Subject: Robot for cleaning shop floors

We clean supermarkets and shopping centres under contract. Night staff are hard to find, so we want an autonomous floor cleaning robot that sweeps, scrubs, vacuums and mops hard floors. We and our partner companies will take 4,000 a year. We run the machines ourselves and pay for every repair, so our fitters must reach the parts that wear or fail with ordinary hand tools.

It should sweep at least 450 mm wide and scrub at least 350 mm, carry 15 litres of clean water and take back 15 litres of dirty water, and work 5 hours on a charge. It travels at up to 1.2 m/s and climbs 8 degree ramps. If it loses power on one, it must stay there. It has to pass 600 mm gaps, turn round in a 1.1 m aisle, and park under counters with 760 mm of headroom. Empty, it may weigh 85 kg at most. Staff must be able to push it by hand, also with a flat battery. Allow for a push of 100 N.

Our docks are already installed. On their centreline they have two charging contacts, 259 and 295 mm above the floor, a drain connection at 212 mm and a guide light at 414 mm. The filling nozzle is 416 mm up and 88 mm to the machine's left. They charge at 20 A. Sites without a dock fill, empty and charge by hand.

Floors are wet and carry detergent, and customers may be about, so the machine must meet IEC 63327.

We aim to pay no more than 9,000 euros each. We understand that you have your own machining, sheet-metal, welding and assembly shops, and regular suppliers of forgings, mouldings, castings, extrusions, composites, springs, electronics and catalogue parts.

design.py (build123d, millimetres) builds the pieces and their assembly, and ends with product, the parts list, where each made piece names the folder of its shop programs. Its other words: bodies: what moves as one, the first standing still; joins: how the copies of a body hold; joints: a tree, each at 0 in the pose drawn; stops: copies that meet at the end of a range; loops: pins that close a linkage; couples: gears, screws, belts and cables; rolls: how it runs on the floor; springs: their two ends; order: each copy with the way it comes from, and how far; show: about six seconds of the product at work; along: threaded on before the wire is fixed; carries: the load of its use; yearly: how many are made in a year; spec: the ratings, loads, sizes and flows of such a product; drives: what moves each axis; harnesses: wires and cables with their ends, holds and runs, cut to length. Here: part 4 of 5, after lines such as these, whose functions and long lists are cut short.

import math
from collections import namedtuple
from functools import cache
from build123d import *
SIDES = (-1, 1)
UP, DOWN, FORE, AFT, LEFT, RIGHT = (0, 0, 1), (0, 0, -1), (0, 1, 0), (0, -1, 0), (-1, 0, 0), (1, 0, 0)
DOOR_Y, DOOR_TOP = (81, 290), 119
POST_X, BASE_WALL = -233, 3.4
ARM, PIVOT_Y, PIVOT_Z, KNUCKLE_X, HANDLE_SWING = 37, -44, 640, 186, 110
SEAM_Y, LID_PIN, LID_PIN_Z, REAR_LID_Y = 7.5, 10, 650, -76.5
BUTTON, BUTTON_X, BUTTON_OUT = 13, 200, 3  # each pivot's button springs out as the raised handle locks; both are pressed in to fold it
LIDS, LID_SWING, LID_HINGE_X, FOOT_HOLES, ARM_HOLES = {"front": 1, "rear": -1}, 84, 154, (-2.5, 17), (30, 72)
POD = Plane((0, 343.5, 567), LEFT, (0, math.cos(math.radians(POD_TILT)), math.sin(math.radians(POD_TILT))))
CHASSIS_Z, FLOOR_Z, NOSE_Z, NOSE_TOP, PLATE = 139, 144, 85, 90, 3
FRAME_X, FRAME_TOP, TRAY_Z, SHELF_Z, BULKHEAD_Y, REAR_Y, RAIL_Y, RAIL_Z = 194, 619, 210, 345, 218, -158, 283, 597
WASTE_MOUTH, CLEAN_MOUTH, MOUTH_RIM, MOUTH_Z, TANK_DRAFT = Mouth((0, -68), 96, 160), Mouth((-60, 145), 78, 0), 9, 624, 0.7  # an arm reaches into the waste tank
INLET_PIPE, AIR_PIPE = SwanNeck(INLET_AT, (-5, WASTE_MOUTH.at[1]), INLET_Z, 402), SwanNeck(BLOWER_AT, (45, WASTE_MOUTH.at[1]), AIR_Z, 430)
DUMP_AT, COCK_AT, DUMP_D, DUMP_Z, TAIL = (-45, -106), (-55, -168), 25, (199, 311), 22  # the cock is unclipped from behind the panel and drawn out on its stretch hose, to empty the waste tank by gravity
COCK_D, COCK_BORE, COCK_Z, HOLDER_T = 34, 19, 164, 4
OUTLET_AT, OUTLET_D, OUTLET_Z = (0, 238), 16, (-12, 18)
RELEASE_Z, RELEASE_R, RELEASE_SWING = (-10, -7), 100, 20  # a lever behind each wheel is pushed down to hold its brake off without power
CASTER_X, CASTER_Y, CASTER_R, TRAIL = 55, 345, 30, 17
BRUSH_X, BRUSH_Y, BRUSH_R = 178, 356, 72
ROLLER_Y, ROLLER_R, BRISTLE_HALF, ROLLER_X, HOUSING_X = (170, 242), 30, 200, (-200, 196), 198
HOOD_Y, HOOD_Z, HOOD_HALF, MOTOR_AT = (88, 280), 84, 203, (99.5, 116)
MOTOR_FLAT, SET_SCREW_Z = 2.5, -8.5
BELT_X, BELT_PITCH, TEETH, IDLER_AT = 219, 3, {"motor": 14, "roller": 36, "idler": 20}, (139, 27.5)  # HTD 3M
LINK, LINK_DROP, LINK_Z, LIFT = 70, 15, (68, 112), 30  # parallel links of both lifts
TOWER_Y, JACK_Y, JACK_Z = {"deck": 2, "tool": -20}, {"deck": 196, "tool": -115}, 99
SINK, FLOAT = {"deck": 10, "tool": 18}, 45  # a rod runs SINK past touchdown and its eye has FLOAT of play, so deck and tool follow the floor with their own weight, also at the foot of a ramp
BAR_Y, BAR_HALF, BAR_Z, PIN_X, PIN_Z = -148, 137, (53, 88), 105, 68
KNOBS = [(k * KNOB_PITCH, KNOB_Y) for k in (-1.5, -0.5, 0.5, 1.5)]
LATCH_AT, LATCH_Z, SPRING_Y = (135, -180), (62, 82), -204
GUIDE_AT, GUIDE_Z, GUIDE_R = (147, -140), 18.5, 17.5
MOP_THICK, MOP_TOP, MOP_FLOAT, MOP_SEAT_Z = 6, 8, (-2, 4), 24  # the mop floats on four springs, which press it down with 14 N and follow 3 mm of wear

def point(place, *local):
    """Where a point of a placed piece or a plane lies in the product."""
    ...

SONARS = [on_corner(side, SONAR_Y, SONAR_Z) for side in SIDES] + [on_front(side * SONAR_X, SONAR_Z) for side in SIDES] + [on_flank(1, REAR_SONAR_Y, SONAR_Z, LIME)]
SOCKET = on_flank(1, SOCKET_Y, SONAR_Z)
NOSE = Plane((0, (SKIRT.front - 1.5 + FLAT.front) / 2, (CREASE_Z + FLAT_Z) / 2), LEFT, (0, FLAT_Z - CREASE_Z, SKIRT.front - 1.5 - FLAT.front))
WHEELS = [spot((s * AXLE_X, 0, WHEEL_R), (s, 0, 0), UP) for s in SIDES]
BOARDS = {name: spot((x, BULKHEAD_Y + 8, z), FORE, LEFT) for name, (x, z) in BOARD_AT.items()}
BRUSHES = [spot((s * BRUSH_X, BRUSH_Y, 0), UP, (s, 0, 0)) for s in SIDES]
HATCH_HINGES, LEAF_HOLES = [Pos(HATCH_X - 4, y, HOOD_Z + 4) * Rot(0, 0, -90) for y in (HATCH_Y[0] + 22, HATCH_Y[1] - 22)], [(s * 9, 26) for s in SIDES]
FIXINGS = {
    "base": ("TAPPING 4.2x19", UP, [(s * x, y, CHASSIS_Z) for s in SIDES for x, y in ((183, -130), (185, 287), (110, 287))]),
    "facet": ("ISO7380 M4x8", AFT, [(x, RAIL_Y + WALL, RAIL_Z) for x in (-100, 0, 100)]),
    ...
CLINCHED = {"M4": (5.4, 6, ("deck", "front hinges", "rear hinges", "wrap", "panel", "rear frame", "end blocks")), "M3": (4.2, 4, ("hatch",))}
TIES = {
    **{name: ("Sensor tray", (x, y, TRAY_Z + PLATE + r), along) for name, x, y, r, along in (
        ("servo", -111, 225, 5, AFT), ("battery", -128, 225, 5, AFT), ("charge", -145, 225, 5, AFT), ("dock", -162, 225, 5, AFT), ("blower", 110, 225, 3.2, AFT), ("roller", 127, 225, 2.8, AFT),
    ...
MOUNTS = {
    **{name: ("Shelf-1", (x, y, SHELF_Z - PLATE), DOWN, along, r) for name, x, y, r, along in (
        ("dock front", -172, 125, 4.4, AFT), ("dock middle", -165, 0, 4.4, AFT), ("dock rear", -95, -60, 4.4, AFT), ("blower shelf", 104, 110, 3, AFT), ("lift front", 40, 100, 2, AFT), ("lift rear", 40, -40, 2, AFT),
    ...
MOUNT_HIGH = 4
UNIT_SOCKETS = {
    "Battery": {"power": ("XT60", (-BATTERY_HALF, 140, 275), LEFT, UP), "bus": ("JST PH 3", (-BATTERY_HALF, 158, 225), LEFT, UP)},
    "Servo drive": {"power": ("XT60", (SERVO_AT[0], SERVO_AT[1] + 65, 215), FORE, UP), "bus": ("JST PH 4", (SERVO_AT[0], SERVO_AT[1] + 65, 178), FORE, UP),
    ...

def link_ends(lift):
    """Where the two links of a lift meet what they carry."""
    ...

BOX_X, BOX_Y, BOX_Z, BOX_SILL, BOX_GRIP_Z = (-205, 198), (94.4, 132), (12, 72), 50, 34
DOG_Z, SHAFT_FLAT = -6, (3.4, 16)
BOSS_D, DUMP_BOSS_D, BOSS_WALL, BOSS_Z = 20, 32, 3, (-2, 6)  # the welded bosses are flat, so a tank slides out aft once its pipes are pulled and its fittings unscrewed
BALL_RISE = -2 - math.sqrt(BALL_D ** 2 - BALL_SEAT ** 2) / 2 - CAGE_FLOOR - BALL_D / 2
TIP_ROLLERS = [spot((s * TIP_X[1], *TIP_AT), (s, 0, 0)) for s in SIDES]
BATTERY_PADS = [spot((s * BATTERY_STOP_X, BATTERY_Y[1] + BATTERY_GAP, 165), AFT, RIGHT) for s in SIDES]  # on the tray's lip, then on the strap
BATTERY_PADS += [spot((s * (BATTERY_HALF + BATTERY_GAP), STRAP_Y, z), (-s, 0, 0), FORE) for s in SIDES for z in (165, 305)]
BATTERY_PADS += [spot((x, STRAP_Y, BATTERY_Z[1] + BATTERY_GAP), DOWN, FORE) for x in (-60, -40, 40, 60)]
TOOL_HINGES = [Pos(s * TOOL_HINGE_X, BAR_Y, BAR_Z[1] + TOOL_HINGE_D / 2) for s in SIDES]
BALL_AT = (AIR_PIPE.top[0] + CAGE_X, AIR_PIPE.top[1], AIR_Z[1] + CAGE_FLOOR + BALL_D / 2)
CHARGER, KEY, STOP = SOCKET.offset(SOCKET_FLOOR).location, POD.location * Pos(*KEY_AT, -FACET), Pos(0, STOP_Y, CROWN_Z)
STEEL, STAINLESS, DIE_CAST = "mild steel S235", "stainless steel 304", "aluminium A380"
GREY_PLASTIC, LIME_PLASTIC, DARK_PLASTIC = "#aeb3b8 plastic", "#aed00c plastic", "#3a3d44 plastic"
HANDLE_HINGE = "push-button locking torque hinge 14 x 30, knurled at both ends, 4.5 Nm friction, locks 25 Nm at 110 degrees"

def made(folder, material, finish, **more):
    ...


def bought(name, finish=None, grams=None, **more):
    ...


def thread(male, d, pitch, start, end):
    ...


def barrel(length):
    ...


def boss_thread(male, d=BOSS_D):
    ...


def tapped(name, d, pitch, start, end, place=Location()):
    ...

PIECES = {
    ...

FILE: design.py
    "Axle washer": bought("ISO7089 M16"),
    "Axle nut": bought("ISO10511 M16x1.5"),
    "Anti-tip leg": made("anti_tip_leg", STEEL, "black paint"),
    "Anti-tip stud": bought("polyamide stud roller 40 x 15, M8 x 1, 60 kg", "zinc steel", 15, threads=[thread(True, 8, 1, (0, 0, 0), (0, 0, -7))]),
    "Anti-tip roller": bought("polyamide stud roller 40 x 15, M8 x 1, 60 kg", "black plastic", 35),
    "Axle key": bought("parallel key DIN 6885 A 5 x 5 x 14", "steel", 2.5, material="steel C45"),
    "Caster plate": bought("swivel caster 60 mm, polyurethane, 50 kg", "zinc steel", 110),
    "Caster fork": bought("swivel caster 60 mm, polyurethane, 50 kg", "zinc steel", 110),
    "Caster wheel": bought("swivel caster 60 mm, polyurethane, 50 kg", "black plastic", 70),
    "Brush motor": bought("worm gear motor 24 V 15 W, 30:1, 150 rpm, with shaft seal", "zinc steel", 180, threads=tapped("brush motors", 3, 0.5, 5, 11.5, BRUSHES[1])[3:]),
    "Brush shaft": bought("worm gear motor 24 V 15 W, 30:1, 150 rpm, with shaft seal", "steel", 10, threads=[thread(False, 3, 0.5, (0, 0, 61), (0, 0, 70))]),
    "Brush hub": made("brush_hub", "PA6", "black plastic"),
    "Side bristles": bought("nylon bristle ring 144 mm", "black plastic", 18),
    "Lift link": made("lift_link", STAINLESS, "stainless steel"),
    "Link pin": made("link_pin", STAINLESS, "stainless steel"),
    "Link bush": bought("flanged plain bush 8 x 10 x 3", "#d8d2b0 plastic", 1, material="acetal (POM)"),
    "Pin clip": bought("DIN6799 7"),
    "Actuator": bought("linear actuator 24 V 12 W, 300 N, 50 mm, self-locking, with slotted eye and adjustable limit switches", "aluminium", 420),
    "Actuator rod": bought("linear actuator 24 V 12 W, 300 N, 50 mm, self-locking, with slotted eye and adjustable limit switches", "stainless steel", 70),
    "Deck hood": made("deck_hood", STAINLESS, "stainless steel"),
    "Drive plate": made("drive_plate", STAINLESS, "stainless steel"),
    "Deck side plate": made("deck_side_plate", STAINLESS, "stainless steel"),
    "Spray bar": made("spray_bar", STAINLESS, "stainless steel"),
    "Hatch": made("hatch", STAINLESS, "stainless steel"),
    "Carrier beam": made("carrier_beam", STAINLESS, "stainless steel"),
    "Crossbar": made("crossbar", STAINLESS, "stainless steel"),
    "Spray plug": bought("push-fit end cap for 6 mm tube", "black plastic", 2, material="acetal (POM)"),
    "Spray clip": bought("screw-on snap clip for 6 mm tube", "black plastic", 1, material="PA6"),
    "Deck cheek": made("deck_cheek", STAINLESS, "stainless steel"),
    "Tool cheek": made("tool_cheek", STAINLESS, "stainless steel"),
    "Cheek spacer": made("cheek_spacer", STAINLESS, "stainless steel"),
    "Hatch skirt": made("hatch_skirt", "rubber", "red rubber"),
    "Hinge": bought("all-stainless weld-on torque hinge 30 mm, 0.15 Nm", "stainless steel", 18),
    "Hinge leaf": bought("all-stainless weld-on torque hinge 30 mm, 0.15 Nm", "stainless steel", 14),
    "Tool hinge": bought("all-stainless weld-on spring hinge 36 mm, closing torque 1 Nm", "stainless steel", 38),  # the springs put the carrier's weight on lip and mop
    "Tool hinge leaf": bought("all-stainless weld-on spring hinge 36 mm, closing torque 1 Nm", "stainless steel", 20),
    "Belt guard": made("belt_guard", STAINLESS, "stainless steel"),
    "Box rail": made("box_rail", STAINLESS, "stainless steel"),
    "Bearing housing": made("bearing_housing", STAINLESS, "stainless steel"),
    "Drive shaft": made("drive_shaft", "stainless steel 303", "stainless steel"),
    "Drive bearing inner": bought("flanged ball bearing F608, 8 x 22 x 7", "stainless steel", 4),
    "Drive bearing outer": bought("flanged ball bearing F608, 8 x 22 x 7", "stainless steel", 9),
    "Drive dog": bought("ISO2338 3x20"),
    "Roller motor": bought("brushless motor 57 mm, 24 V 100 W, 2000 rpm, with Hall sensors and driver", "black paint", 850, threads=tapped("roller motor", 4, 0.7, 3, 11)),
    "Roller motor rotor": bought("brushless motor 57 mm, 24 V 100 W, 2000 rpm, with Hall sensors and driver", "steel", 150),
    "Motor pulley": bought("timing pulley HTD 3M, 14 teeth, 6 mm bore", "aluminium", 6, threads=[thread(False, 3, 0.5, (7, 0, SET_SCREW_Z), (MOTOR_FLAT, 0, SET_SCREW_Z))]),
    "Set screw": bought("ISO4026 M3x4"),
    "Roller pulley": bought("timing pulley HTD 3M, 36 teeth, D-bore", "aluminium", 23, threads=[thread(False, 3, 0.5, (15.5, 0, 0), (SHAFT_FLAT[0], 0, 0))]),
    "Idler stud": bought("idler pulley HTD 3M, 20 teeth, with sealed bearings on an M6 stud", "stainless steel", 14, threads=[thread(True, 6, 1, (0, 0, 0), (0, 0, -7.5))]),
    "Idler pulley": bought("idler pulley HTD 3M, 20 teeth, with sealed bearings on an M6 stud", "aluminium", 8),
    "Idler nut": bought("ISO4035 M6"),
    "Roller belt": bought("double-sided timing belt HTD 462-3M-9", "black rubber", 11, material="rubber"),
    "Roller core": made("roller_core", "PVC", "dark grey plastic"),
    "Roller plug": made("roller_plug", "ABS", "black plastic"),
    "Sweeping bristles": bought("soft nylon strip brush sleeve 60 x 40 x 400", "black plastic", 150),
    "Scrubbing bristles": bought("stiff nylon strip brush sleeve 60 x 40 x 400", "black plastic", 200),
    "Idle stub": bought("stainless pin 8 x 36, knurled at one end", "stainless steel", 14),
    "Idle bearing inner": bought("BEARING 608"),
    "Idle bearing outer": bought("BEARING 608"),
    "End block": made("end_block", "PBT-GF30", "black plastic"),
    "Debris box": made("debris_box", "PP", "dark grey plastic"),
    "Box strainer": bought("push-in strainer 20 mm, ribbed rim, 0.4 mm stainless mesh", "stainless steel", 1.5),
    "Tool pin": made("tool_pin", "stainless steel 303", "stainless steel", threads=[thread(True, 8, 1, (0, 0, -1.5), (0, 0, -9.5))]),
    "Head shell": made("head_shell", "ABS", DARK_PLASTIC),
    "Nozzle": made("nozzle", "ABS", DARK_PLASTIC),
    "Nozzle lip": made("nozzle_lip", "TPU", "black plastic"),
    "Mop plate": made("mop_plate", "aluminium 5052-H32", "dark grey paint"),
    "Mop strip": made("mop_strip", "felt", "#34383f felt"),
    "Mop stud": bought("STUD M4x50"),
    "Mop sleeve": bought("stainless spacer sleeve 6 x 4.2 x 40", "stainless steel", 4.5, material=STAINLESS),
    "Mop spring": made("mop_spring", "stainless steel 301", "stainless steel"),
    "Knob": bought("star knob 22 mm, M4", "black plastic", 4, threads=[thread(False, 4, 0.7, (0, 0, 0), (0, 0, 9))]),
    "Left latch": made("left_latch", "PA6-GF30", LIME_PLASTIC),
    "Right latch": made("right_latch", "PA6-GF30", LIME_PLASTIC),
    "Latch washer": bought("large washer ISO 7093 M4, 12 x 1", "stainless steel", 0.8, material=STAINLESS),
    "Latch spring": made("latch_spring", "stainless steel 301", "stainless steel"),
    "Guide wheel": bought("polyurethane roller 35 x 12, bore 4", "black plastic", 13),
    "Guide axle": bought("stainless pin 4 x 26, knurled at one end", "stainless steel", 2.5),
    "Hose cuff": made("hose_cuff", "TPU", "#26272b plastic"),
    "Suction hose": bought("stretch hose 29 mm, polyurethane on a spring-wire helix", "#26272b plastic", 70, material="TPU"),
    "Tie mount": bought("self-adhesive cable tie mount 15 x 15", "white plastic", 0.5),
    "Grommet": bought("push-in cable bushing for a 28 mm hole", "black plastic", 2),
    "Battery": bought("LiFePO4 battery 25.6 V 50 Ah with BMS protection, thermistor, CAN gauge and 30 A fuse", "#2b3f66 plastic", 12000),
    "Servo drive": bought("dual hub motor servo drive 24 V, 2 x 15 A, CANopen, with enable input and two monitored brake outputs fed from it", "aluminium", 430),
    "Computer": bought("fanless navigation computer 24 V 20 W with Wi-Fi, 4G and Bluetooth", "aluminium", 380),
    "Power board": made("power_board", "FR4", "green plastic"),
    "Driver board": made("driver_board", "FR4", "green plastic"),
    "Control board": made("control_board", "FR4", "green plastic"),
    "Standoff": bought("STANDOFF M3x10"),
    "Waste tank": made("waste_tank", "HDPE", "#8d9094 plastic"),
    "Clean tank": made("clean_tank", "HDPE", "#e6e9e6 plastic"),
    "Waste cap": made("waste_cap", "ABS", DARK_PLASTIC),
    "Cap gasket": made("cap_gasket", "foam", "black rubber"),
    "Clean cap": made("clean_cap", "TPE", DARK_PLASTIC),
    "Inlet pipe": made("inlet_pipe", "PVC", "grey plastic"),
    "Air pipe": made("air_pipe", "PVC", "grey plastic"),
    "Dip tube": made("dip_tube", "PVC", "grey plastic"),
    "Foot strainer": bought("push-on foot strainer for 8 mm tube, 0.15 mm stainless mesh", "white plastic", 5),
    "Overflow pipe": made("overflow_pipe", "PVC", "grey plastic"),
    "Pipe seal": bought("tank grommet for 32 mm pipe", "black rubber", 7, material="rubber EPDM"),
    "Tank boss": bought("spin-weld tank boss M20 x 1.5", "white plastic", 3, material="HDPE", threads=boss_thread(False)),
    "Overflow boss": bought("spin-weld tank boss M20 x 1.5 with push-fit socket for 12 mm pipe", "white plastic", 7, material="HDPE", threads=boss_thread(False)),
    "Standpipe": made("standpipe", "PVC", "grey plastic"),
    "Overflow adaptor": bought("PVC male adaptor M20 x 1.5 with O-ring, push-fit for 12 mm pipe", "grey plastic", 9, material="PVC", threads=boss_thread(True)),
    "Inlet elbow": bought("push-fit PVC elbow for 32 mm pipe", "grey plastic", 35, material="PVC"),
    "Waste neck seal": bought("EPDM sponge cord 7 mm, spliced to a ring 694 long", "black rubber", 7, material="foam"),
    "Clean neck seal": bought("EPDM sponge cord 7 mm, spliced to a ring 317 long", "black rubber", 3, material="foam"),
    "Well seal": bought("EPDM sponge cord 3 mm, spliced to a ring 564 long", "black rubber", 1.5, material="foam"),
    "Sensor seal": bought("tank grommet for 7 mm probe", "black rubber", 1, material="rubber EPDM"),
    "Air filter": bought("float shut-off head with washable foam filter, push-on for 32 mm pipe", "white plastic", 55),
    "Float ball": bought("float shut-off head with washable foam filter, push-on for 32 mm pipe", "white plastic", 18),
    "Blower": bought("brushless bypass vacuum blower 24 V 200 W, 15 kPa, with driver, muffler and push-fit outlet", "black plastic", 1250),
    "Exhaust pipe": made("exhaust_pipe", "PVC", "grey plastic"),
    "Diffuser": bought("radial exhaust diffuser, push-fit for 25 mm pipe", "black plastic", 12, material="ABS"),
    "Blower stud": bought("STUD M4x12"),
    "Blower nut": bought("ISO10511 M4"),
    "Drain fitting": bought("hose tail 16 mm, M20 x 1.5, with O-ring and strainer", "white plastic", 9, threads=boss_thread(True)),
    "Dump boss": bought("spin-weld tank boss M32 x 1.5", "white plastic", 4, material="HDPE", threads=boss_thread(False, DUMP_BOSS_D)),
    "Dump fitting": bought("hose tail 25 mm, M32 x 1.5, with O-ring", "white plastic", 18, threads=boss_thread(True, DUMP_BOSS_D)),
    "Dump hose": bought("stretch hose 25 mm with plain ends, 1:4, polyurethane on a spring-wire helix", "#26272b plastic", 45, material="TPU"),
    "Hose clip": bought("stainless worm-drive hose clip 20-32 x 9, DIN 3017", "stainless steel", 14, material=STAINLESS),
    "Dump cock": bought("polypropylene ball cock, 19 mm bore, with 25 mm hose tail", "black plastic", 32),
    "Cock lever": bought("polypropylene ball cock, 19 mm bore, with 25 mm hose tail", "black plastic", 10),
    "Cock holder": made("cock_holder", "acetal (POM)", "black plastic"),
    "Well outlet": bought("hose tail 10 mm, M16 x 1.5", "black plastic", 4, threads=[thread(True, OUTLET_D, 1.5, (0, 0, 0), (0, 0, OUTLET_Z[0]))]),
    "Drain elbow": bought("push-in elbow 17 to 12 mm", "black plastic", 9),
    "Fill valve": bought("solenoid valve 24 V 5 W, normally closed, M20 x 1.5 with O-ring", "white plastic", 110, threads=boss_thread(True)),
    "Drain pump": bought("diaphragm drain pump 24 V 24 W with a 10 kPa spring check valve", "black plastic", 380),
    "Dosing pump": bought("peristaltic dosing pump 24 V 8 W", "white plastic", 210, threads=tapped("doser", 4, 0.7, 2, 11)),
    "Coupling": bought("quick coupling socket with valve, M16 panel mount", "#1d3fd0 plastic", 22, threads=barrel(20)),
    "Coupling elbow": bought("quick coupling elbow plug for 6 mm hose", "black plastic", 14),
    "Level sensor": bought("optical level sensor 5 V", "white plastic", 8),
    "Level probe": bought("hydrostatic level sensor 5 V, 0 to 300 mm, PWM output", "white plastic", 8),
    "Base cover": made("base_cover", "PC-ABS", GREY_PLASTIC),
    "Front shell": made("front_shell", "PC-ABS", GREY_PLASTIC),
    "Side cover": made("side_cover", "PC-ABS", GREY_PLASTIC),
    "Rear wrap": made("rear_wrap", "PC-ABS", LIME_PLASTIC),
    "Front hook": made("front_hook", "PC-ABS", GREY_PLASTIC),
    "Rear hook": made("rear_hook", "PC-ABS", GREY_PLASTIC),
    "Service panel": made("service_panel", "PC-ABS", LIME_PLASTIC),
    "Bumper": made("bumper", "TPU", "#959ba1 plastic"),
    "Safety edge": bought("ribbon switch 14 x 4, self-adhesive, 5 V, with 8k2 end resistor", "black rubber", 60),
    "Left flank plate": made("left_flank_plate", "PC-ABS", GREY_PLASTIC),
    "Right flank plate": made("right_flank_plate", "PC-ABS", GREY_PLASTIC),
    "Left sonar plate": made("left_sonar_plate", "PC-ABS", GREY_PLASTIC),
    "Right sonar plate": made("right_sonar_plate", "PC-ABS", GREY_PLASTIC),
    "Rear sonar plate": made("rear_sonar_plate", "PC-ABS", LIME_PLASTIC),
    "Sonar": bought("sealed ultrasonic sensor pair 5 V", "black plastic", 22),
    "Front window": made("front_window", "PC", "#101216 plastic"),
    "Nose window": made("nose_window", "acrylic", "#101216 plastic"),
    "Top window": made("top_window", "acrylic", "#101216 plastic"),
    "Depth camera": bought("depth camera 5 V 2 W, USB", "black paint", 75),
    "Top camera": bought("wide-angle camera module 5 V 1 W, USB", "black plastic", 12),
    "Lidar": bought("2D lidar 5 V 2 W, 25 m", "black plastic", 130),
    "Socket box": made("socket_box", "PC-ABS", GREY_PLASTIC),
    "Socket cover": made("socket_cover", "PC-ABS", GREY_PLASTIC),
    "Cover tether": made("cover_tether", "TPU", GREY_PLASTIC),
    "Charging socket": bought("3-pole charging socket 30 A, M16 panel mount", "chrome", 35, threads=barrel(18)),
    "Magnet": bought("MAGNET 6x3"),
    "Drain port": made("drain_port", "acetal (POM)", "#9a9ea6 plastic"),
    "Charging strip": made("charging_strip", "copper", "nickel"),
    "Fill elbow": bought("push-in elbow 16 to 8 mm", "black plastic", 6),
    "Fill mouth": made("fill_mouth", "rubber EPDM", "black rubber"),
    "Docking sensor": bought("infrared docking sensor 5 V, M16, with socket", "black plastic", 15, threads=barrel(14)),
    "Key switch": bought("key switch 24 V 5 A, M16", "chrome", 35, threads=barrel(22)),
    "Stop switch": bought("emergency stop switch 16 mm, 2 NC, 24 V 3 A", "#e0b820 plastic", 16, threads=barrel(14)),
    "Stop cap": bought("emergency stop switch 16 mm, 2 NC, 24 V 3 A", "#c8161d plastic", 6),
    "Panel nut": bought("ISO4035 M16x1"),
    "Light guide": made("light_guide", "PC", "#2f6bff plastic"),
    "Light strip": bought("blue LED strip 24 V 3 W, self-adhesive", "white plastic", 12),
    "Floor lamp": bought("blue LED bar 24 V 3 W, self-adhesive", "#2f6bff plastic", 25),
    "Top deck": made("top_deck", "PC-ABS", DARK_PLASTIC),
    "Front lid": made("front_lid", "PC-ABS", DARK_PLASTIC),
    "Rear lid": made("rear_lid", "PC-ABS", DARK_PLASTIC),
    "Well": made("well", "PP", "black plastic"),
    "Handle shell": made("handle_shell", "PA6-GF30", DARK_PLASTIC),
    "Handle plate": made("handle_plate", STEEL, "#3a3d44 paint"),
    "Left pivot block": made("left_pivot_block", DIE_CAST, "#3a3d44 paint"),
    "Right pivot block": made("right_pivot_block", DIE_CAST, "#3a3d44 paint"),
    "Screen pod": made("screen_pod", "PC-ABS", DARK_PLASTIC),
    "Display": bought("10.1 inch self-powered USB touch display with cover glass, wide-range 24 V 6 W", "#0c0d10 plastic", 480),
    "Handle pivot": bought(HANDLE_HINGE, "blackened steel", 9),
    "Pivot shaft": bought(HANDLE_HINGE, "blackened steel", 15),
    "Lock button": bought(HANDLE_HINGE, DARK_PLASTIC, 2),
    "Left lid hinge": bought("concealed stainless torque hinge with stop, 0.6 Nm", "stainless steel", 50),
    "Right lid hinge": bought("concealed stainless torque hinge with stop, 0.6 Nm", "stainless steel", 50),
    "Lid hinge arm": bought("concealed stainless torque hinge with stop, 0.6 Nm", "stainless steel", 27),
    "Clinch nut M4": bought("CLINCH M4"),
    "Clinch nut M3": bought("CLINCH M3"),
    "Sunk screw M3x8": bought("ISO10642 M3x8"),
    "Screw M3x10": bought("ISO7380 M3x10"),
    "Screw M3x4": bought("ISO7380 M3x4"),
    "Screw M3x6": bought("ISO7380 M3x6"),
    "Screw M3x8": bought("ISO7380 M3x8"),
    "Screw M4x6": bought("ISO7380 M4x6"),
    "Screw M4x8": bought("ISO7380 M4x8"),
    "Screw M5x8": bought("ISO7380 M5x8"),
    "Cap screw M4x20": bought("ISO4762 M4x20"),
    "Tapping screw 2.9x13": bought("TAPPING 2.9x13"),
    "Tapping screw 2.9x9.5": bought("TAPPING 2.9x9.5"),
    "Tapping screw 4.2x13": bought("TAPPING 4.2x13"),
    "Tapping screw 4.2x16": bought("TAPPING 4.2x16"),
    "Tapping screw 4.2x19": bought("TAPPING 4.2x19"),
    "Tapping screw 4.2x32": bought("TAPPING 4.2x32"),
}


# ---------------------------------------------------------------- bodies, joins and order of assembly

def copies(name, *numbers):
    return [f"{name}-{k}" for k in numbers]


def each(k, *names):
    return [f"{name}-{k}" for name in names]


def screws(*names):
    """The copies that make those fixings."""
    count, found = {}, []
    for name, (size, _, points) in FIXINGS.items():
        first, count[size] = count.get(size, 0), count.get(size, 0) + len(points)
        piece = next(piece for piece, what in PIECES.items() if what.get("bought") == size)
        found += copies(piece, *range(first + 1, count[size] + 1)) if name in names else []
    return found


def nuts(name):
    """The clinch nuts of that fixing."""
    size, names = next((size, names) for size, (_, _, names) in CLINCHED.items() if name in names)
    owners = [fixing for fixing in names for _ in FIXINGS[fixing][2]]
    return [f"Clinch nut {size}-{k}" for k, fixing in enumerate(owners, 1) if fixing == name]


JOINS = []


def put(what, way=None, travel=60, join=None, to=None, **more):
    """A step of the order; join and to say how what it brings is fastened."""
    what = [what] if isinstance(what, str) else what
    JOINS.extend([copy, host, join] for copy in what for host in ([to] if isinstance(to, str) else to or []))
    return {"put": what, **({"from": way, "travel": travel} if way else {}), **more}


def drive(name, travel=20):
    return put(screws(name), tuple(-Vector(FIXINGS[name][1])), travel)


def clinch(name, *hosts):
    """Presses a fixing's nuts in; of two hosts the first takes the left half."""
    found = nuts(name)
    JOINS.extend([nut, hosts[k * len(hosts) // len(found)], "press"] for k, nut in enumerate(found))
    return put(found, FIXINGS[name][1], 10)


def group(name, *steps):
    return {"group": name, "steps": list(steps)}


def bearing(name, k, way, seat, shaft=None, on_shaft="press", travel=70):
    # All bearings are sealed, and those of the rollers stainless; the parts list gives only their sizes
    JOINS.extend([[f"{name} outer-{k}", seat, "press"]] + [[f"{name} inner-{k}", shaft, on_shaft]] * bool(shaft))
    return put(each(k, f"{name} inner", f"{name} outer"), way, travel)


def wheel_steps(k, side):
    out, back, axle, shell = (side, 0, 0), (-side, 0, 0), f"Axle-{k}", f"Hub shell-{k}"
    return [group(f"disc {k}", put(f"Hub disc-{k}"), put(f"Encoder ring-{k}", back, 20, "glue", f"Hub disc-{k}"), bearing("Wheel bearing", 2 * k, back, f"Hub disc-{k}")),
            group(f"wheel {k}", put(shell), put(f"Tread-{k}", back, 60, "glue", shell), put(f"Wheel magnets-{k}", out, 60, "glue", shell), bearing("Wheel bearing", 2 * k - 1, out, shell, axle),
                  put(f"Lip seal-{k}", back, 20, "press", shell), put(axle, back, 70), put(f"Axle key-{k}", join="press", to=axle, path=[(0, 0, -5), (side * 40, 0, 0)]),
                  put(f"Wheel stator-{k}", out, 60, "press", axle), put(f"Axle circlip-{k}", out, 20), put(f"Spring washer-{k}", out, 20), put(f"@disc {k}", out, 40), drive(f"rim {k}")),
            put(each(k, "Wheel brake", "Brake disc", "Brake lever"), out, 80), drive(f"brake {k}", 30), put(f"@wheel {k}", out, 110), put(f"Axle washer-{k}", back, 30), put(f"Axle nut-{k}", back, 30),
            put(each(k, "Anti-tip stud", "Anti-tip roller"), out, 30)]


def link_steps(k, first_pin, way):
    """Bushes link k, and pins it to what it lifts."""
    pin = first_pin + (k - 1) % 2
    return [group(f"link {k}", put(f"Lift link-{k}"), *(put(copies("Link bush", 4 * k - n, 4 * k - n - 2), (-side * way[1], 0, 0), 20, "press", f"Lift link-{k}") for n, side in ((1, -1), (0, 1)))),
            put(f"@link {k}", way, 40), *pin_steps(pin)]


def pair_steps(plate, spacers, way, travel, host):
    """Welds two plates to their spacers, and the pair to its host."""
    JOINS.extend([copy, host, "weld"] for copy in copies(plate, 1, 2))
    return [group(plate.lower(), put(f"{plate}-1"), put(spacers, RIGHT, 10, "weld", copies(plate, 1, 2)), put(f"{plate}-2", RIGHT, 10)), put(f"@{plate.lower()}", way, travel)]


def pin_steps(*numbers):
    return [put(copies("Link pin", *numbers), LEFT, 80), put(copies("Pin clip", *numbers), DOWN, 14)]


def drive_shaft_steps(k):
    shaft, housing = f"Drive shaft-{k}", f"Bearing housing-{k}"
    return [bearing("Drive bearing", 2 * k - 1, LEFT, housing, shaft, "glue", 460), bearing("Drive bearing", 2 * k, RIGHT, housing, shaft, "glue"),
            group(f"dog {k}", put(shaft), put(f"Drive dog-{k}", UP, 30, "press", shaft)), put(f"@dog {k}", LEFT, 460)]


def roller_steps(k, bristles):
    core, idle = f"Roller core-{k}", f"Roller plug-{2 * k - 1}"
    return [group(f"block {k}", put(f"End block-{k}"), bearing("Idle bearing", k, RIGHT, f"End block-{k}", f"Idle stub-{k}")),
            group(f"roller {k}", put(core), put(bristles, LEFT, 410, "glue", core), put(idle, LEFT, 30, "glue", core), put(f"Roller plug-{2 * k}", RIGHT, 30, "glue", core),
                  put(f"Idle stub-{k}", LEFT, 30, "press", idle), put(f"@block {k}", LEFT, 30)), put(f"@roller {k}", LEFT, 450)]


def lid_hinge_steps(k, lid):
    return [*(put([f"{hand} lid hinge-{k}", f"Lid hinge arm-{n}"], DOWN) for n, hand in enumerate(("Left", "Right"), 2 * k - 1)), drive(f"{lid} arms", 40)]


def mounts_on(host):
    return [f"Tie mount-{k}" for k, mount in enumerate(MOUNTS.values(), 1) if mount[0] == host]


def mounts(host):
    return put(mounts_on(host), next(out for on, _, out, _, _ in MOUNTS.values() if on == host), 140, "glue", host)


def through_mouth(neck, x):
    """Out of its grommet, across until its middle lies at x in the waste tank's mouth, and out."""
    middle = (Vector(neck.foot) + Vector(neck.top)) / 2
    return [(0, 0, SHELF_Z + 10 - neck.heights[0]), (x - middle.X, WASTE_MOUTH.at[1] - middle.Y, 0), (0, 0, 320)]


def sonar_steps(k, plate, shell, way=None):
    inward = tuple(-SONARS[k - 1].z_dir)
    return [put(plate, way or inward, 25, "glue", shell), put(f"Sonar-{k}", inward, 25, "glue", plate)]


POD_OUT, POD_IN, SOCKET_OUT, SOCKET_IN = (tuple(plane.z_dir * s) for plane in (POD, SOCKET) for s in (1, -1))
FRAME_SIDES, LEVEL_SENSORS = each(1, "Left frame side", "Right frame side"), each(1, "Level sensor", "Level probe")
ORDER = [
    put("Chassis plate-1"),
    put(["Nose bracket-1", *copies("Wheel bracket", 1, 2), *copies("Anti-tip leg", 1, 2), *copies("Door post", 1, 2)], DOWN, 40, "weld", "Chassis plate-1"),
    *pair_steps("Link tower", "Tower spacer-1", DOWN, 40, "Chassis plate-1"),
    put("Camera bracket-1", UP, 70, "weld", "Nose bracket-1"), put("Battery tray-1", UP, 40, "weld", "Chassis plate-1"), mounts("Nose bracket-1"), put(copies("Grommet", 1, 2), UP, 40, "press", "Chassis plate-1"),
    put("Well outlet-1", UP, 40), mounts("Chassis plate-1"),
    *wheel_steps(1, -1), *wheel_steps(2, 1),
    *(put(each(k, "Caster plate", "Caster fork", "Caster wheel"), DOWN, 100) for k in (1, 2)), drive("casters"),
    *(put(each(k, "Brush motor", "Brush shaft"), UP, 100) for k in (1, 2)), drive("brush motors"),
    put("Depth camera-1", tuple(NOSE.z_dir)), drive("nose camera"), put("Floor lamp-1", DOWN, 100, "glue", "Nose bracket-1"),
    group("deck", put("Deck hood-1"), clinch("hatch", "Deck hood-1"), put("Box rail-1", LEFT, 420, "weld", "Deck hood-1"),
          put("Drive plate-1", RIGHT, 20, "weld", "Deck hood-1"), put(copies("Bearing housing", 1, 2), RIGHT, 30, "weld", "Drive plate-1"),
          group("side plate", put("Deck side plate-1"), clinch("end blocks", "Deck side plate-1")), put("@side plate", LEFT, 20),
          *pair_steps("Deck cheek", copies("Cheek spacer", 1, 2), UP, 110, "Deck hood-1"),
          *drive_shaft_steps(1), *drive_shaft_steps(2), put(each(1, "Roller motor", "Roller motor rotor"), path=[(-30, 0, 0), (0, 0, 80)]), drive("roller motor"),
          put("Motor pulley-1", RIGHT, 30), put(copies("Roller pulley", 1, 2), RIGHT, 30), put(copies("Set screw", 1, 2, 3), UP, 25), put(each(1, "Idler stud", "Idler pulley"), RIGHT, 30), put("Idler nut-1", LEFT, 20),
          put("Roller belt-1", in_place="wound"),
          put("Belt guard-1", RIGHT, 40), drive("guard"),
          *roller_steps(1, "Sweeping bristles-1"), *roller_steps(2, "Scrubbing bristles-1"), drive("end blocks"),
          group("box", put("Debris box-1"), put(copies("Box strainer", 1, 2, 3), UP, 70, "press", "Debris box-1")), put("@box", LEFT, 450),
          group("hatch", put("Hatch-1"), *(put(each(k, "Hinge", "Hinge leaf"), UP, 30) for k in (1, 2)), put("Hatch skirt-1", LEFT, 20), drive("skirt")), put("@hatch", LEFT, 40), drive("hatch"),
          put(copies("Spray clip", 1, 2, 3, 4), UP, 20), drive("spray clips"),
          group("spray bar", put("Spray bar-1", join="snap", to=copies("Spray clip", 1, 2, 3, 4)), put("Spray plug-1", LEFT, 20, "press", "Spray bar-1")), put("@spray bar", UP, 110),
          *link_steps(1, 3, AFT), *link_steps(2, 3, AFT)),
    put("@deck", DOWN, 160), *pin_steps(1, 2),
    group("mop", put("Mop plate-1"), put(copies("Mop stud", 1, 2, 3, 4), DOWN, 55, "press", "Mop plate-1"), put("Mop strip-1", DOWN, 20, "glue", "Mop plate-1"),
          put(copies("Mop sleeve", 1, 2, 3, 4), UP), put(copies("Mop spring", 1, 2, 3, 4), UP)),
    group("head", put("Head shell-1"), put("Nozzle-1", DOWN, 80), drive("nozzle"), put("Nozzle lip-1", DOWN, 20, "glue", "Nozzle-1"), put("@mop", DOWN), put(copies("Knob", 1, 2, 3, 4), UP), drive("head end 1"), drive("head end 2"),
          put(copies("Guide wheel", 1, 2), DOWN), put("Guide axle-1", LEFT, 130, "press", "Head shell-1"), put("Guide axle-2", RIGHT, 130, "press", "Head shell-1"), put("Hose cuff-1", UP, 40, "press", "Nozzle-1")),
    group("carrier", put("Carrier beam-1"), *pair_steps("Tool cheek", "Cheek spacer-3", FORE, 20, "Carrier beam-1"), *(put(each(k, "Tool hinge", "Tool hinge leaf"), UP, 30) for k in (1, 2)),
          put("Crossbar-1", DOWN, 50, "weld", copies("Tool hinge leaf", 1, 2)), put(copies("Tool pin", 1, 2), AFT, 30), *link_steps(3, 8, FORE), *link_steps(4, 8, FORE), put("@head", path=[(0, -65, 0), (0, -40, -40)]),
          *(step for k, hand, way in ((1, "Left", RIGHT), (2, "Right", LEFT)) for step in (group(f"latch {k}", put(f"{hand} latch-1"), put(f"Latch spring-{k}", way, 20)), put(f"@latch {k}", UP, 30))),
          put(copies("Latch washer", 1, 2), UP, 10), drive("latches")),
    put("@carrier", DOWN, 140), *pin_steps(6, 7),
    put(copies("Battery pad", 1, 2), AFT, 20, "glue", "Battery tray-1"),
    group("strap", put("Battery strap-1"), put(copies("Battery pad", *range(3, len(BATTERY_PADS) + 1)), FORE, 40, "glue", "Battery strap-1")), put("@strap", UP), put("Battery-1", AFT, 400), drive("strap"),
    put(copies("Battery stop", 1, 2), AFT), drive("battery stops"),
    *(put(each(k, "Actuator", "Actuator rod"), UP, 100) for k in (1, 2)), drive("jacks"), *pin_steps(5, 10),
    put(each(1, "Servo drive", "Drain pump"), UP), drive("servo drive"), drive("drain pump"), put("Drip hood-1", UP, 120), drive("drip hood"), put("Cock holder-1", UP, 20), drive("cock holder"),
    group("base", put("Base cover-1"), put("Nose window-1", tuple(NOSE.z_dir), 80, "glue", "Base cover-1"), put("Safety edge-1", FORE, 200, "glue", "Base cover-1"), put("Bumper-1", FORE, 220, "glue", "Base cover-1")),
    put("@base", UP, 320), drive("base"),
    group("dump", put("Dump hose-1"), put("Hose clip-1", DOWN, 30, "clamp", "Dump hose-1"), put("Hose clip-2", UP, 30, "clamp", "Dump hose-1"), put(each(1, "Dump cock", "Cock lever"), DOWN, 40)),
    put("@dump", AFT, 120),
    put("Suction hose-1", UP, 150), put("Hose cuff-2", UP, 30, "glue", "Suction hose-1"),

    group("frame", put("Sensor tray-1"), put(each(1, "Bulkhead", "Camera post"), UP, 20, "weld", "Sensor tray-1"), put("Shelf-1", AFT, 100, "weld", "Bulkhead-1"),
          *(put(side, way, 100, "weld", each(1, "Sensor tray", "Bulkhead", "Shelf")) for side, way in zip(FRAME_SIDES, (LEFT, RIGHT))),
          put("Shell tab-1", LEFT, 60, "weld", FRAME_SIDES[0]), put("Shell tab-2", RIGHT, 60, "weld", FRAME_SIDES[1]), put("Front rail-1", FORE, 120, "weld", "Bulkhead-1"),
          *(clinch(name, *FRAME_SIDES) for name in ("deck", "front hinges", "rear hinges")), clinch("rear frame", "Shelf-1"), put(copies("Blower stud", 1, 2, 3, 4), UP, 20, "press", "Shelf-1"),
          put(each(1, "Left pivot block", "Right pivot block"), UP), drive("blocks"),
          mounts("Shelf-1"), put(copies("Standoff", *range(1, 13)), AFT, 20, "press", "Bulkhead-1"), put(each(1, *BOARDS, "Computer"), FORE, 30), drive("boards"), drive("computer"),
          put("Depth camera-2", FORE), drive("front camera"), put("Lidar-1", DOWN, 80), drive("lidar"), put("Dosing pump-1", DOWN, 200), drive("doser"),
          group("standpipe", put("Overflow boss-1", join="weld", to="Clean tank-1"), put("Standpipe-1", UP, 30, "press", "Overflow boss-1")),
          group("clean tank", put("Clean tank-1", join="rests", to="Shelf-1"), put("Tank boss-2", DOWN, 20, "weld", "Clean tank-1"), put("@standpipe", DOWN, 270)), put("@clean tank", path=[(0, 0, 2.2), (0, -400, 0)]),
          group("waste tank", put("Waste tank-1", join="rests", to="Shelf-1"), put(each(1, "Tank boss", "Dump boss"), DOWN, 20, "weld", "Waste tank-1")), put("@waste tank", path=[(0, 0, 2.2), (0, -200, 0)]),
          put(copies("Pipe seal", 1, 2), DOWN, 220, "press", "Waste tank-1"), put("Inlet pipe-1", join="press", to="Pipe seal-1", path=through_mouth(INLET_PIPE, 0)),
          put("Air pipe-1", join="press", to="Pipe seal-2", path=through_mouth(AIR_PIPE, 61)),
          put("Inlet elbow-1", UP, 60, "press", "Inlet pipe-1"), put(each(1, "Air filter", "Float ball"), UP, 100),
          put("Blower-1", path=[(0, 0, -20), (-40, 0, 0), (0, 0, -200)]), put(copies("Blower nut", 1, 2, 3, 4), DOWN, 20), put("Exhaust pipe-1", DOWN, 80, "press", "Blower-1"),
          put(each(1, "Drain fitting", "Dump fitting", "Fill valve", "Overflow adaptor"), DOWN, 220), put("Overflow pipe-1", DOWN, 220, "press", "Overflow adaptor-1"),
          *(step for k, host in enumerate(each(1, "Waste tank", "Clean tank"), 1) for step in (put(f"Sensor seal-{k}", LEFT, 60, "press", host), put(LEVEL_SENSORS[k - 1], LEFT, 60, "press", f"Sensor seal-{k}")))),
    put("@frame", UP, 200), put(screws("frame"), path=[(0, 0, 35), (0, -300, 0)]),
    put("Diffuser-1", join="press", to="Exhaust pipe-1", path=[(0, 0, -11), (0, -45, 0), (0, 0, -90)]),
    group("rear", put("Rear frame-1"), clinch("wrap", "Rear frame-1"), clinch("panel", "Rear frame-1")), put("@rear", path=[(0, 0, 40), (0, -60, 0)]), drive("rear feet", 340), drive("rear frame"),
    *(put(f"{tank} neck seal-1", UP, 30, "press", f"{tank} tank-1") for tank in ("Waste", "Clean")),
    group("top", put("Top deck-1"), mounts("Top deck-1"), put("Well seal-1", DOWN, 20, "press", "Top deck-1"), put("Well-1", DOWN, 20), drive("well")),
    put("@top", UP, 170), drive("deck"),
    group("cap", put("Clean cap-1", join="press", to="Clean tank-1"), put("Coupling-1", UP), put("Panel nut-1", DOWN), put("Dip tube-1", DOWN, 30, "glue", "Coupling-1"), put("Foot strainer-1", DOWN, 20, "press", "Dip tube-1")),
    put("@cap", UP, 320),
    group("waste lid", put("Cap gasket-1", join="rests", to="Waste tank-1"), put("Waste cap-1", UP, 20, "glue", "Cap gasket-1")), put("@waste lid", UP, 50),
    put("Coupling elbow-1", UP, 40, "press", "Coupling-1"),
    group("lid", put("Front lid-1"), mounts("Front lid-1"), put("Top window-1", UP, 20, "glue", "Front lid-1"), put("Top camera-1", DOWN), drive("top eye"), put(each(1, "Stop switch", "Stop cap"), UP), put("Panel nut-5", DOWN),
          *lid_hinge_steps(1, "front")),
    group("back lid", put("Rear lid-1"), *lid_hinge_steps(2, "rear")), put("@lid", UP), drive("front hinges", 50), put("@back lid", UP), drive("rear hinges", 50),
    group("socket", put("Socket box-1"), drive("socket"), put(copies("Magnet", 7, 8), SOCKET_OUT, 20, "glue", "Socket box-1"), put("Charging socket-1", SOCKET_OUT), put("Panel nut-2", SOCKET_IN)),
    group("front", put("Front shell-1"), put("Front window-1", AFT, 40, "glue", "Front shell-1"), put("@socket", SOCKET_IN, 30), put("Key switch-1", POD_OUT), put("Panel nut-4", POD_IN, 30),
          *(step for k, plate in enumerate(each(1, "Left flank plate", "Right flank plate", "Left sonar plate", "Right sonar plate"), 1) for step in sonar_steps(k, plate, "Front shell-1"))),
    put("@front", FORE, 460), drive("facet", 40), drive("tab 1"), drive("tab 2"),
    group("handle", put("Handle plate-1"), mounts("Handle plate-1"), put("Handle shell-1", UP, 40), drive("handle"), put("Screen pod-1", POD_OUT), drive("pod", 30), put("Display-1", POD_OUT, 30, "glue", "Screen pod-1")),
    put("@handle", path=[(0, 1, 40), (0, 400, 200)]),
    put(each(1, "Handle pivot", "Pivot shaft", "Lock button"), LEFT), put(each(2, "Handle pivot", "Pivot shaft", "Lock button"), RIGHT),
    group("wrap", put("Rear wrap-1"), put("Light guide-1", FORE, 360, "glue", "Rear wrap-1"), put("Light strip-1", FORE, 360, "glue", "Light guide-1"), *sonar_steps(5, "Rear sonar plate-1", "Rear wrap-1"),
          *(put([f"Front hook-{k}", *copies("Rear hook", 2 * k - 1, 2 * k)], way, 30, "glue", "Rear wrap-1") for k, way in ((1, RIGHT), (2, LEFT)))),
    put("@wrap", AFT, 420), drive("wrap", 60),
    group("panel", put("Service panel-1"), put(copies("Charging strip", 1, 2), AFT, 30, "glue", "Service panel-1"), put("Drain port-1", AFT), drive("port"), put("Drain elbow-1", FORE, 30, "press", "Drain port-1"), put("Docking sensor-1", AFT), put("Panel nut-3", FORE),
          put("Fill elbow-1", FORE, 30, "glue", "Service panel-1"), put("Fill mouth-1", AFT, 50, "glue", "Service panel-1")),
    put("@panel", AFT, 80), drive("panel", 60),
    *(step for k in (1, 2) for step in (group(f"brush {k}", put(f"Brush hub-{k}"), put(f"Side bristles-{k}", UP, 90, "glue", f"Brush hub-{k}")), put(f"@brush {k}", DOWN, 90))), drive("brush hubs", 70),
    group("door", put("Side cover-1"), put(copies("Magnet", 1, 2, 3, 4), RIGHT, 10, "glue", "Side cover-1")), put("@door", LEFT, 40),
    group("flap", put("Socket cover-1"), put(copies("Magnet", 5, 6), SOCKET_IN, 10, "glue", "Socket cover-1"), put("Cover tether-1", SOCKET_IN, 10, "glue", each(1, "Socket cover", "Socket box"))),
    put("@flap", SOCKET_OUT, 40),
]
JOINS += [[leaf, "Carrier beam-1", "weld"] for leaf in copies("Tool hinge", 1, 2)] + [[leaf, "Hatch-1", "weld"] for leaf in copies("Hinge leaf", 1, 2)]
JOINS += [["Deck side plate-1", "Deck hood-1", "weld"], ["Socket box-1", "Front shell-1", "glue"], ["Air filter-1", "Air pipe-1", "press"], ["Hose cuff-2", "Inlet pipe-1", "press"]]
JOINS += [["Dump cock-1", "Dump hose-1", "press"], ["Dump hose-1", "Dump fitting-1", "press"], ["Dump cock-1", "Cock holder-1", "snap"]]
JOINS += [join for k, hand in ((1, "Left"), (2, "Right")) for join in ([f"Pivot shaft-{k}", f"{hand} pivot block-1", "press"], [f"Handle pivot-{k}", "Handle shell-1", "press"])]
JOINS += [[*copies("Magnet", k, k + 2), "magnet"] for k in (5, 6)]

BODIES = {
    "frame": ["Chassis plate-1"],
    "deck": each(1, "Deck hood", "Drive plate", "Deck side plate", "Spray bar", "Spray plug", "Roller motor", "Roller belt", "Idler stud", "Idler nut", "Belt guard", "Box rail")
    + copies("Cheek spacer", 1, 2) + copies("Spray clip", 1, 2, 3, 4) + screws("roller motor", "end blocks", "hatch", "guard", "spray clips") + nuts("end blocks") + nuts("hatch")
    + [copy for k in (1, 2) for copy in each(k, "Deck cheek", "Hinge", "Bearing housing", "End block", "Idle bearing outer") + each(k + 2, "Link pin", "Pin clip")] + copies("Drive bearing outer", 1, 2, 3, 4),
    "roller rotor": each(1, "Roller motor rotor", "Motor pulley", "Set screw"),
    "idler": ["Idler pulley-1"],
    "float": ["Float ball-1"],
    "dump cock": ["Cock lever-1"],
    "debris box": ["Debris box-1", *copies("Box strainer", 1, 2, 3)],
    "hatch": each(1, "Hatch", "Hatch skirt") + copies("Hinge leaf", 1, 2) + screws("skirt"),
    "tool": ["Carrier beam-1", "Cheek spacer-3", *copies("Tool cheek", 1, 2), *copies("Tool hinge", 1, 2), *copies("Link pin", 8, 9), *copies("Pin clip", 8, 9)],
    "crossbar": ["Crossbar-1", *copies("Tool pin", 1, 2), *copies("Tool hinge leaf", 1, 2)],
    "head": each(1, "Head shell", "Nozzle", "Nozzle lip", "Hose cuff") + screws("nozzle", "latches", "head end 1", "head end 2") + [copy for k in (1, 2) for copy in each(k, "Guide axle", "Latch washer", "Latch spring")]
    + copies("Mop spring", 1, 2, 3, 4),
    "mop": each(1, "Mop plate", "Mop strip") + [copy for k in (1, 2, 3, 4) for copy in each(k, "Mop stud", "Mop sleeve", "Knob")],
    "handle": each(1, "Handle shell", "Handle plate", "Screen pod", "Display") + copies("Handle pivot", 1, 2) + screws("handle", "pod") + mounts_on("Handle plate-1"),
    "front lid": each(1, "Front lid", "Top window", "Top camera", "Stop switch", "Stop cap") + ["Panel nut-5", *copies("Lid hinge arm", 1, 2), *screws("top eye", "front arms"), *mounts_on("Front lid-1")],
    "rear lid": ["Rear lid-1", *copies("Lid hinge arm", 3, 4), *screws("rear arms")],
    "side cover": ["Side cover-1", *copies("Magnet", 1, 2, 3, 4)],
}


def joint(name, kind, on, at, axis, moves=None, **more):
    return {"name": name, "type": kind, "on": on, "moves": moves or name, "at": at, "axis": axis, **more}


JOINTS, LOOPS, DRIVES = [], [], []
for k, (lift, axis) in enumerate((("deck", RIGHT), ("tool", LEFT)), 1):
    (lower, upper), rod = [(0, *at) for at in link_ends(lift)], (0, JACK_Y[lift], JACK_Z)
    BODIES[f"{lift} rod"] = [f"Actuator rod-{k}", *each(5 * k, "Link pin", "Pin clip")]
    JOINTS.append(joint(f"{lift} lift", "slide", "frame", rod, UP, f"{lift} rod", range=[-SINK[lift], LIFT]))
    for n, level, z in zip((2 * k - 1, 2 * k), ("lower", "upper"), LINK_Z):
        BODIES[f"{lift} {level} link"] = [f"Lift link-{n}", *copies("Link bush", *range(4 * n - 3, 4 * n + 1))]
        JOINTS.append(joint(f"{lift} {level} link", "hinge", "frame", (0, TOWER_Y[lift], z), axis))
    JOINTS.append(joint(f"{lift} level", "hinge", f"{lift} upper link", upper, axis, lift))
    LOOPS += [{"between": [f"{lift} lower link", lift], "at": lower, "axis": RIGHT}, {"between": [lift, f"{lift} rod"], "at": rod, "axis": RIGHT, "type": "slot", "along": FORE}]
    DRIVES.append({"joint": f"{lift} lift", "by": each(k, "Actuator", "Actuator rod"), "rated": 300, "peak": 400, "speed": 10, "brake": True})
for k, (side, hand, roller) in enumerate(zip(SIDES, ("left", "right"), ("sweeping", "scrubbing")), 1):
    BODIES.update({
        f"{hand} wheel": each(k, "Hub shell", "Hub disc", "Tread", "Wheel magnets", "Encoder ring", "Lip seal", "Brake disc") + copies("Wheel bearing outer", 2 * k - 1, 2 * k) + screws(f"rim {k}"),
        f"{hand} swivel": [f"Caster fork-{k}"], f"{hand} caster": [f"Caster wheel-{k}"], f"{hand} brush": each(k, "Brush shaft", "Brush hub", "Side bristles") + screws("brush hubs")[k - 1:k],
        f"{hand} latch": [f"{hand.title()} latch-1"], f"{hand} guide wheel": [f"Guide wheel-{k}"], f"{hand} anti-tip roller": [f"Anti-tip roller-{k}"],
        f"{hand} brake release": [f"Brake lever-{k}"], f"{hand} lock button": [f"Lock button-{k}"],
        f"{roller} roller": each(k, "Roller core", "Drive shaft", "Drive dog", "Roller pulley", "Idle stub", "Idle bearing inner") + [f"{roller.title()} bristles-1"]
        + copies("Roller plug", 2 * k - 1, 2 * k) + copies("Drive bearing inner", 2 * k - 1, 2 * k) + [f"Set screw-{k + 1}"]})
    JOINTS += [joint(f"{hand} wheel", "hinge", "frame", point(WHEELS[k - 1], 0, 0, 30), LEFT), joint(f"{hand} brush", "hinge", "frame", (side * BRUSH_X, BRUSH_Y, NOSE_Z + 10), (0, 0, side)),
               joint(f"{hand} swivel", "hinge", "frame", (side * CASTER_X, CASTER_Y, 72), UP), joint(f"{hand} caster", "hinge", f"{hand} swivel", (side * CASTER_X, CASTER_Y - TRAIL, CASTER_R), LEFT),
               joint(f"{hand} brake release", "hinge", "frame", point(WHEELS[k - 1], 0, 0, sum(RELEASE_Z) / 2), RIGHT, range=[0, RELEASE_SWING], holds_by=each(k, "Wheel brake", "Brake lever")),
               joint(f"{hand} lock button", "slide", "handle", (side * BUTTON_X, PIVOT_Y, PIVOT_Z), (side, 0, 0), range=[0, BUTTON_OUT], after={"handle": HANDLE_SWING}, holds_by=each(k, "Handle pivot", "Lock button")),
               joint(f"{roller} roller", "hinge", "deck", (0, ROLLER_Y[k - 1], ROLLER_R), (-side, 0, 0))]  # their undersides run toward each other
    DRIVES += [{"joint": f"{hand} wheel", "by": each(k, "Wheel stator", "Wheel magnets"), "rated": 6, "peak": 15, "speed": 1010, "brake": True},
               {"joint": f"{hand} brush", "by": each(k, "Brush motor", "Brush shaft"), "rated": 0.5, "peak": 1, "speed": 900}]
DRIVES.append({"joint": "sweeping roller", "by": each(1, "Roller motor", "Roller motor rotor"), "rated": 1.2, "peak": 3, "speed": 4500})
LATCH_SWING, COVER_OFF = 8, 500
JOINTS += [
    joint("roller rotor", "hinge", "deck", (HOOD_HALF, *MOTOR_AT), LEFT), joint("idler", "hinge", "deck", (BELT_X, *IDLER_AT), LEFT),
    joint("float", "slide", "frame", BALL_AT, UP, range=[0, BALL_RISE], holds_by="load"),
    joint("dump cock", "hinge", "frame", (*COCK_AT, COCK_Z), AFT, range=[0, 90], holds_by=["Dump cock-1", "Cock lever-1"]),
    joint("side cover", "slide", "frame", (POST_X, sum(DOOR_Y) / 2, 80), LEFT, range=[0, COVER_OFF], loose=True, holds_by=["Magnet-1", "Door post-1"]),  # one of four magnets, one at each corner
    joint("hatch", "hinge", "deck", point(HATCH_HINGES[0], 0, 0, 0), FORE, range=[0, 90], after={"side cover": COVER_OFF}, holds_by=["Hinge-1", "Hinge leaf-1"]),
    joint("debris box", "slide", "deck", (0, sum(BOX_Y) / 2, BOX_Z[0]), LEFT, range=[0, 450], comes_out=True, after={"side cover": COVER_OFF, "hatch": 90}),
    joint("tool tilt", "hinge", "tool", point(TOOL_HINGES[0], 0, 0, 0), LEFT, "crossbar", range=[0, 10], after={"tool lift": LIFT}, holds_by=["Tool hinge-1", "Tool hinge leaf-1"]),
    joint("head", "slide", "crossbar", (0, BAR_Y - 10, PIN_Z), AFT, range=[0, 70], comes_out=True, after={"left latch": LATCH_SWING, "right latch": LATCH_SWING}),
    joint("mop", "slide", "head", (*KNOBS[1], MOP_SEAT_Z + 10), UP, range=MOP_FLOAT, after={"tool lift": LIFT}),
    *(joint(f"{hand} latch", "hinge", "head", (side * LATCH_AT[0], LATCH_AT[1], sum(LATCH_Z) / 2), (0, 0, -side), range=[0, LATCH_SWING]) for side, hand in zip(SIDES, ("left", "right"))),
    *(joint(f"{hand} guide wheel", "hinge", "head", (side * GUIDE_AT[0], GUIDE_AT[1], GUIDE_Z), LEFT) for side, hand in zip(SIDES, ("left", "right"))),
    *(joint(f"{hand} anti-tip roller", "hinge", "frame", point(at, 0, 0, 10), LEFT) for at, hand in zip(TIP_ROLLERS, ("left", "right"))),
    joint("handle", "hinge", "frame", (0, PIVOT_Y, PIVOT_Z), RIGHT, range=[0, HANDLE_SWING], holds_by=["Pivot shaft-1", "Handle pivot-1"]),
    joint("front lid", "hinge", "frame", (0, SEAM_Y + LID_PIN, LID_PIN_Z), RIGHT, range=[0, LID_SWING], holds_by=["Left lid hinge-1", "Lid hinge arm-1"]),
    joint("rear lid", "hinge", "frame", (0, SEAM_Y - LID_PIN, LID_PIN_Z), LEFT, range=[0, LID_SWING], holds_by=["Left lid hinge-2", "Lid hinge arm-3"]),  # one lid opens fully at a time
]


# ---------------------------------------------------------------- wiring
# Rails:  +BAT    25.6 V 50 Ah battery behind its 30 A fuse, on AWG12 silicone wire, which bears 38 A
#         +CHARGE 20 A through a 25 A fuse; a relay each keeps socket and dock strips dead until a plug or the dock is there
#         +KEY    25.6 V, 5 A fuse and key switch: computer, dock relay, stop loop, the 5 V converter, and behind 0.75 A each the display and the lamps
#         +PILOT  25.6 V from the battery or the charger, 0.25 A fuse: the socket's relay, whose coil the plug grounds through PILOT
#         +STOP   25.6 V, 2 A fuse, off while that plug is in, live or not; the stop button's two contacts make RUN and RUN2 of it
#         +BUS    25.6 V through two relays in series, one on RUN and one on RUN2, and read back to find a welded contact; it is precharged
#                 through a third relay, also on RUN2, and a 0.5 A fuse
#         +SERVO  from +BUS, 15 A fuse: servo drive;  +24V  from +BUS, 20 A fuse: driver board
#         +5V     3 A converter on the power board: control board and sensors; cameras and lidar hang on the computer's USB
# Drives: hub motors and their encoders on the servo drive; blower and roller motor with drivers of their own, fused and commanded by the
#         driver board; lifts on its two H-bridges; side brushes, pumps and valve on its MOSFETs, the brushes over a shunt each that limits them to 1.2 A.
#         One CAN bus, with 120 ohms on the power board and on the driver board, joins them and the battery's gauge.
# Brakes: the servo drive's enable and its two brake outputs are fed from ENABLE, which is RUN through a relay that drops with the second
#         drive relay. Either contact of the stop button, the safety edge, a reset, the key or any loss of power so sets the brakes by wire:
#         power with both release levers down; a lever that is down opens its brake's circuit, and the drive then refuses to run.
# Inputs: sonars, level sensors, docking sensor, RUN, +BUS and the safety edge on the control board, which drops all these relays if the edge
#         is pressed or its end resistor is lost.

SONAR_PINS = [["+5V", f"{hand}_TRIG", f"ECHO{k}", "GND"] for k, hand in enumerate(("LEFT", "RIGHT", "LEFT", "RIGHT", "RIGHT"), 1)]
LOGIC_PINS, CAN_PINS = ["XH", "+KEY", "+5V", "GND", "CANH", "CANL", "RUN", "BUS_SENSE", "FEED_RELAY", "MAIN_RELAY", "DOCK_RELAY"], ["PH", "GND", "CANH", "CANL"]
PINOUTS = {
    "Power board": {"J1": ["XT60 in", "GND", "+BAT"], "J2": ["XT60 out", "GND", "+SOCKET"], "J3": ["XT60 out", "GND", "+DOCK"], "J4": ["XT60 out", "GND", "+SERVO"], "J5": ["XT60 out", "GND", "+24V"],
                    "J6": ["VH", "KEY", "+KEY"], "J7": ["XH", "+STOP", "RUN", "+STOP", "RUN2"], "J8": ["XH", "+KEY", "GND", "CANH", "CANL"], "J9": LOGIC_PINS, "J10": [*CAN_PINS, "ENABLE"],
                    "J11": CAN_PINS, "J12": ["VH", "PILOT", None], "J13": ["PH", "+SCREEN", "GND"]},
    "Driver board": {"J1": ["XT60 in", "GND", "+24V"], "J2": ["VH", "+BLOWER", "GND", None, "BLOWER_PWM", "BLOWER_TACHO"], "J3": ["VH", "+ROLLER", "GND", "ROLLER_PWM", "ROLLER_TACHO"],
                     "J4": ["XH", "DECK_A", "DECK_B", "TOOL_A", "TOOL_B"], "J5": ["XH", "+AUX", "LEFT_BRUSH", None, "+AUX", "RIGHT_BRUSH"],
                     "J6": ["XH", "+AUX", "DRAIN", "+AUX", "DOSE", "+AUX", "FILL"], "J7": CAN_PINS},
    "Control board": {"J1": LOGIC_PINS, "J2": CAN_PINS, "J3": ["PH", *SONAR_PINS[0], *SONAR_PINS[2]], "J4": ["PH", *SONAR_PINS[4], *SONAR_PINS[1], *SONAR_PINS[3]],
                      "J5": ["PH", "+LAMPS", "FLOOR_LAMP", None, "EDGE", "GND"], "J6": ["PH", "+5V", "WASTE_FULL", "GND", "+5V", "CLEAN_LEVEL", "GND"],
                      "J7": ["PH", "+LAMPS", "REAR_LAMP", None, None, "+5V", "DOCK_EYE", "GND"]},
}
HARNESSES = []
COLOURS = ("yellow", "white", "blue", "green", "orange", "grey", "violet", "brown")


def on_board(name, ref):
    return {"board": f"{name} board-1", "ref": ref, "keyed": "by label and length"}


def end(on, at, out, by="lead", **more):
    return {"on": on, "by": by, "at": at, "out": out, **more}


def placed_end(on, place, at, out, by="lead", row=None):
    turned_to = lambda way: tuple(Vector(point(place, *way)) - Vector(point(place, 0, 0, 0)))
    return end(on, point(place, *at), turned_to(out), by, **({"row": turned_to(row)} if row else {}))


def plug(unit, name, k=1, place=Location()):
    by, at, out, row = UNIT_SOCKETS[unit][name]
    return {**placed_end(f"{unit}-{k}", place, at, out, by, row), "keyed": "by label and length"}


def fan_out(start, size, amps, *pins):
    """A wire from each used pin of a board's plug to those pins, in turn; size and amps may be lists."""
    used = [(k, net) for k, net in enumerate(PINOUTS[start["board"][:-2]][start["ref"]]) if k and net]
    of = lambda value, n: value[n] if isinstance(value, list) else value
    colour = lambda net, n: "red" if net[0] == "+" else "black" if net == "GND" else COLOURS[n % len(COLOURS)]
    return [[net, f"a.{k}", pin, f"{of(size, n)} {colour(net, n)}", of(amps, n)] for n, ((k, net), pin) in enumerate(zip(used, pins))]


def pins(**counts):
    return [f"{name}.{k}" for name, count in counts.items() for k in range(1, count + 1)]


def on_mount(name):
    _, at, out, along, r = MOUNTS[name]
    return {"tie": f"Tie mount-{list(MOUNTS).index(name) + 1}", "at": tuple(Vector(at) + Vector(out) * (MOUNT_HIGH + r)), "along": along}


def harness(name, after, ends, runs, wiring=None, cover=None, **more):
    stops = [stop for run in runs for stop in run if isinstance(stop, str) and stop not in ends]
    holds = {stop: dict(zip(("tie", "at", "along"), (f"{TIES[stop][0]}-1", *TIES[stop][1:]))) if stop in TIES
             else on_mount(stop) for stop in stops}
    runs = [{"via": run, "cover": cover} for run in runs] if cover else runs
    HARNESSES.append({"name": name, "after": after, "ends": ends, "holds": holds, "runs": runs, **({"wires": fan_out(ends["a"], *wiring)} if wiring else {}), **more})


def cable(name, after, kind, d, a, b, *way, **more):
    harness(name, after, {"a": a, "b": b}, [["a", *way, "b"]], cables=[{"kind": kind, "d": d, "from": "a", "to": "b", **more}])


def sonar(k):
    return plug("Sonar", "signal", k, SONARS[k - 1].location)


# Power
harness("Battery", "@frame", {"a": on_board("Power", "J1"), "b": plug("Battery", "power")}, [["a", 105, (-128, 272, 254), "battery", 135, (-124, 174, 260), "b"]], ("AWG12 silicone", 30, *pins(b=2)))
harness("Servo supply", "@frame", {"a": on_board("Power", "J4"), "b": plug("Servo drive", "power")}, [["a", 115, (-92, 274, 254), "servo", 71, (-118, 192, 221), "b"]], ("AWG12 silicone", 12, *pins(b=2)))
harness("Driver supply", "@frame", {"a": on_board("Power", "J5"), "b": on_board("Driver", "J1")}, [["a", 155, (-42, 269, 277), (42, 269, 282), "b"]], ("AWG12 silicone", 16, *pins(b=2)))
harness("Charging", "@frame", {"a": on_board("Power", "J2"), "b": placed_end("Charging socket-1", CHARGER, (0, 0, -18), DOWN, "spade 6.3", FORE), "c": on_board("Power", "J12")},
        [["a", 105, (-147, 272, 254), "charge", 175, (-135, 188, 285), "charge left", 145, "charge right", 185, (140, 175, 285), (160, 128, 250), "b"], ["c", 85, (-139, 252, 250), "charge"]],
        wires=[["GND", "a.1", "b.1", "AWG12 silicone black", 20], ["+SOCKET", "a.2", "b.2", "AWG12 silicone red", 20], ["PILOT", "c.1", "b.3", "AWG16 silicone white", 0.1]],
        cover="braid")  # the charger's plug bridges poles 1 and 3; the pilot is thick enough to blow the 25 A fuse if it chafes on +SOCKET
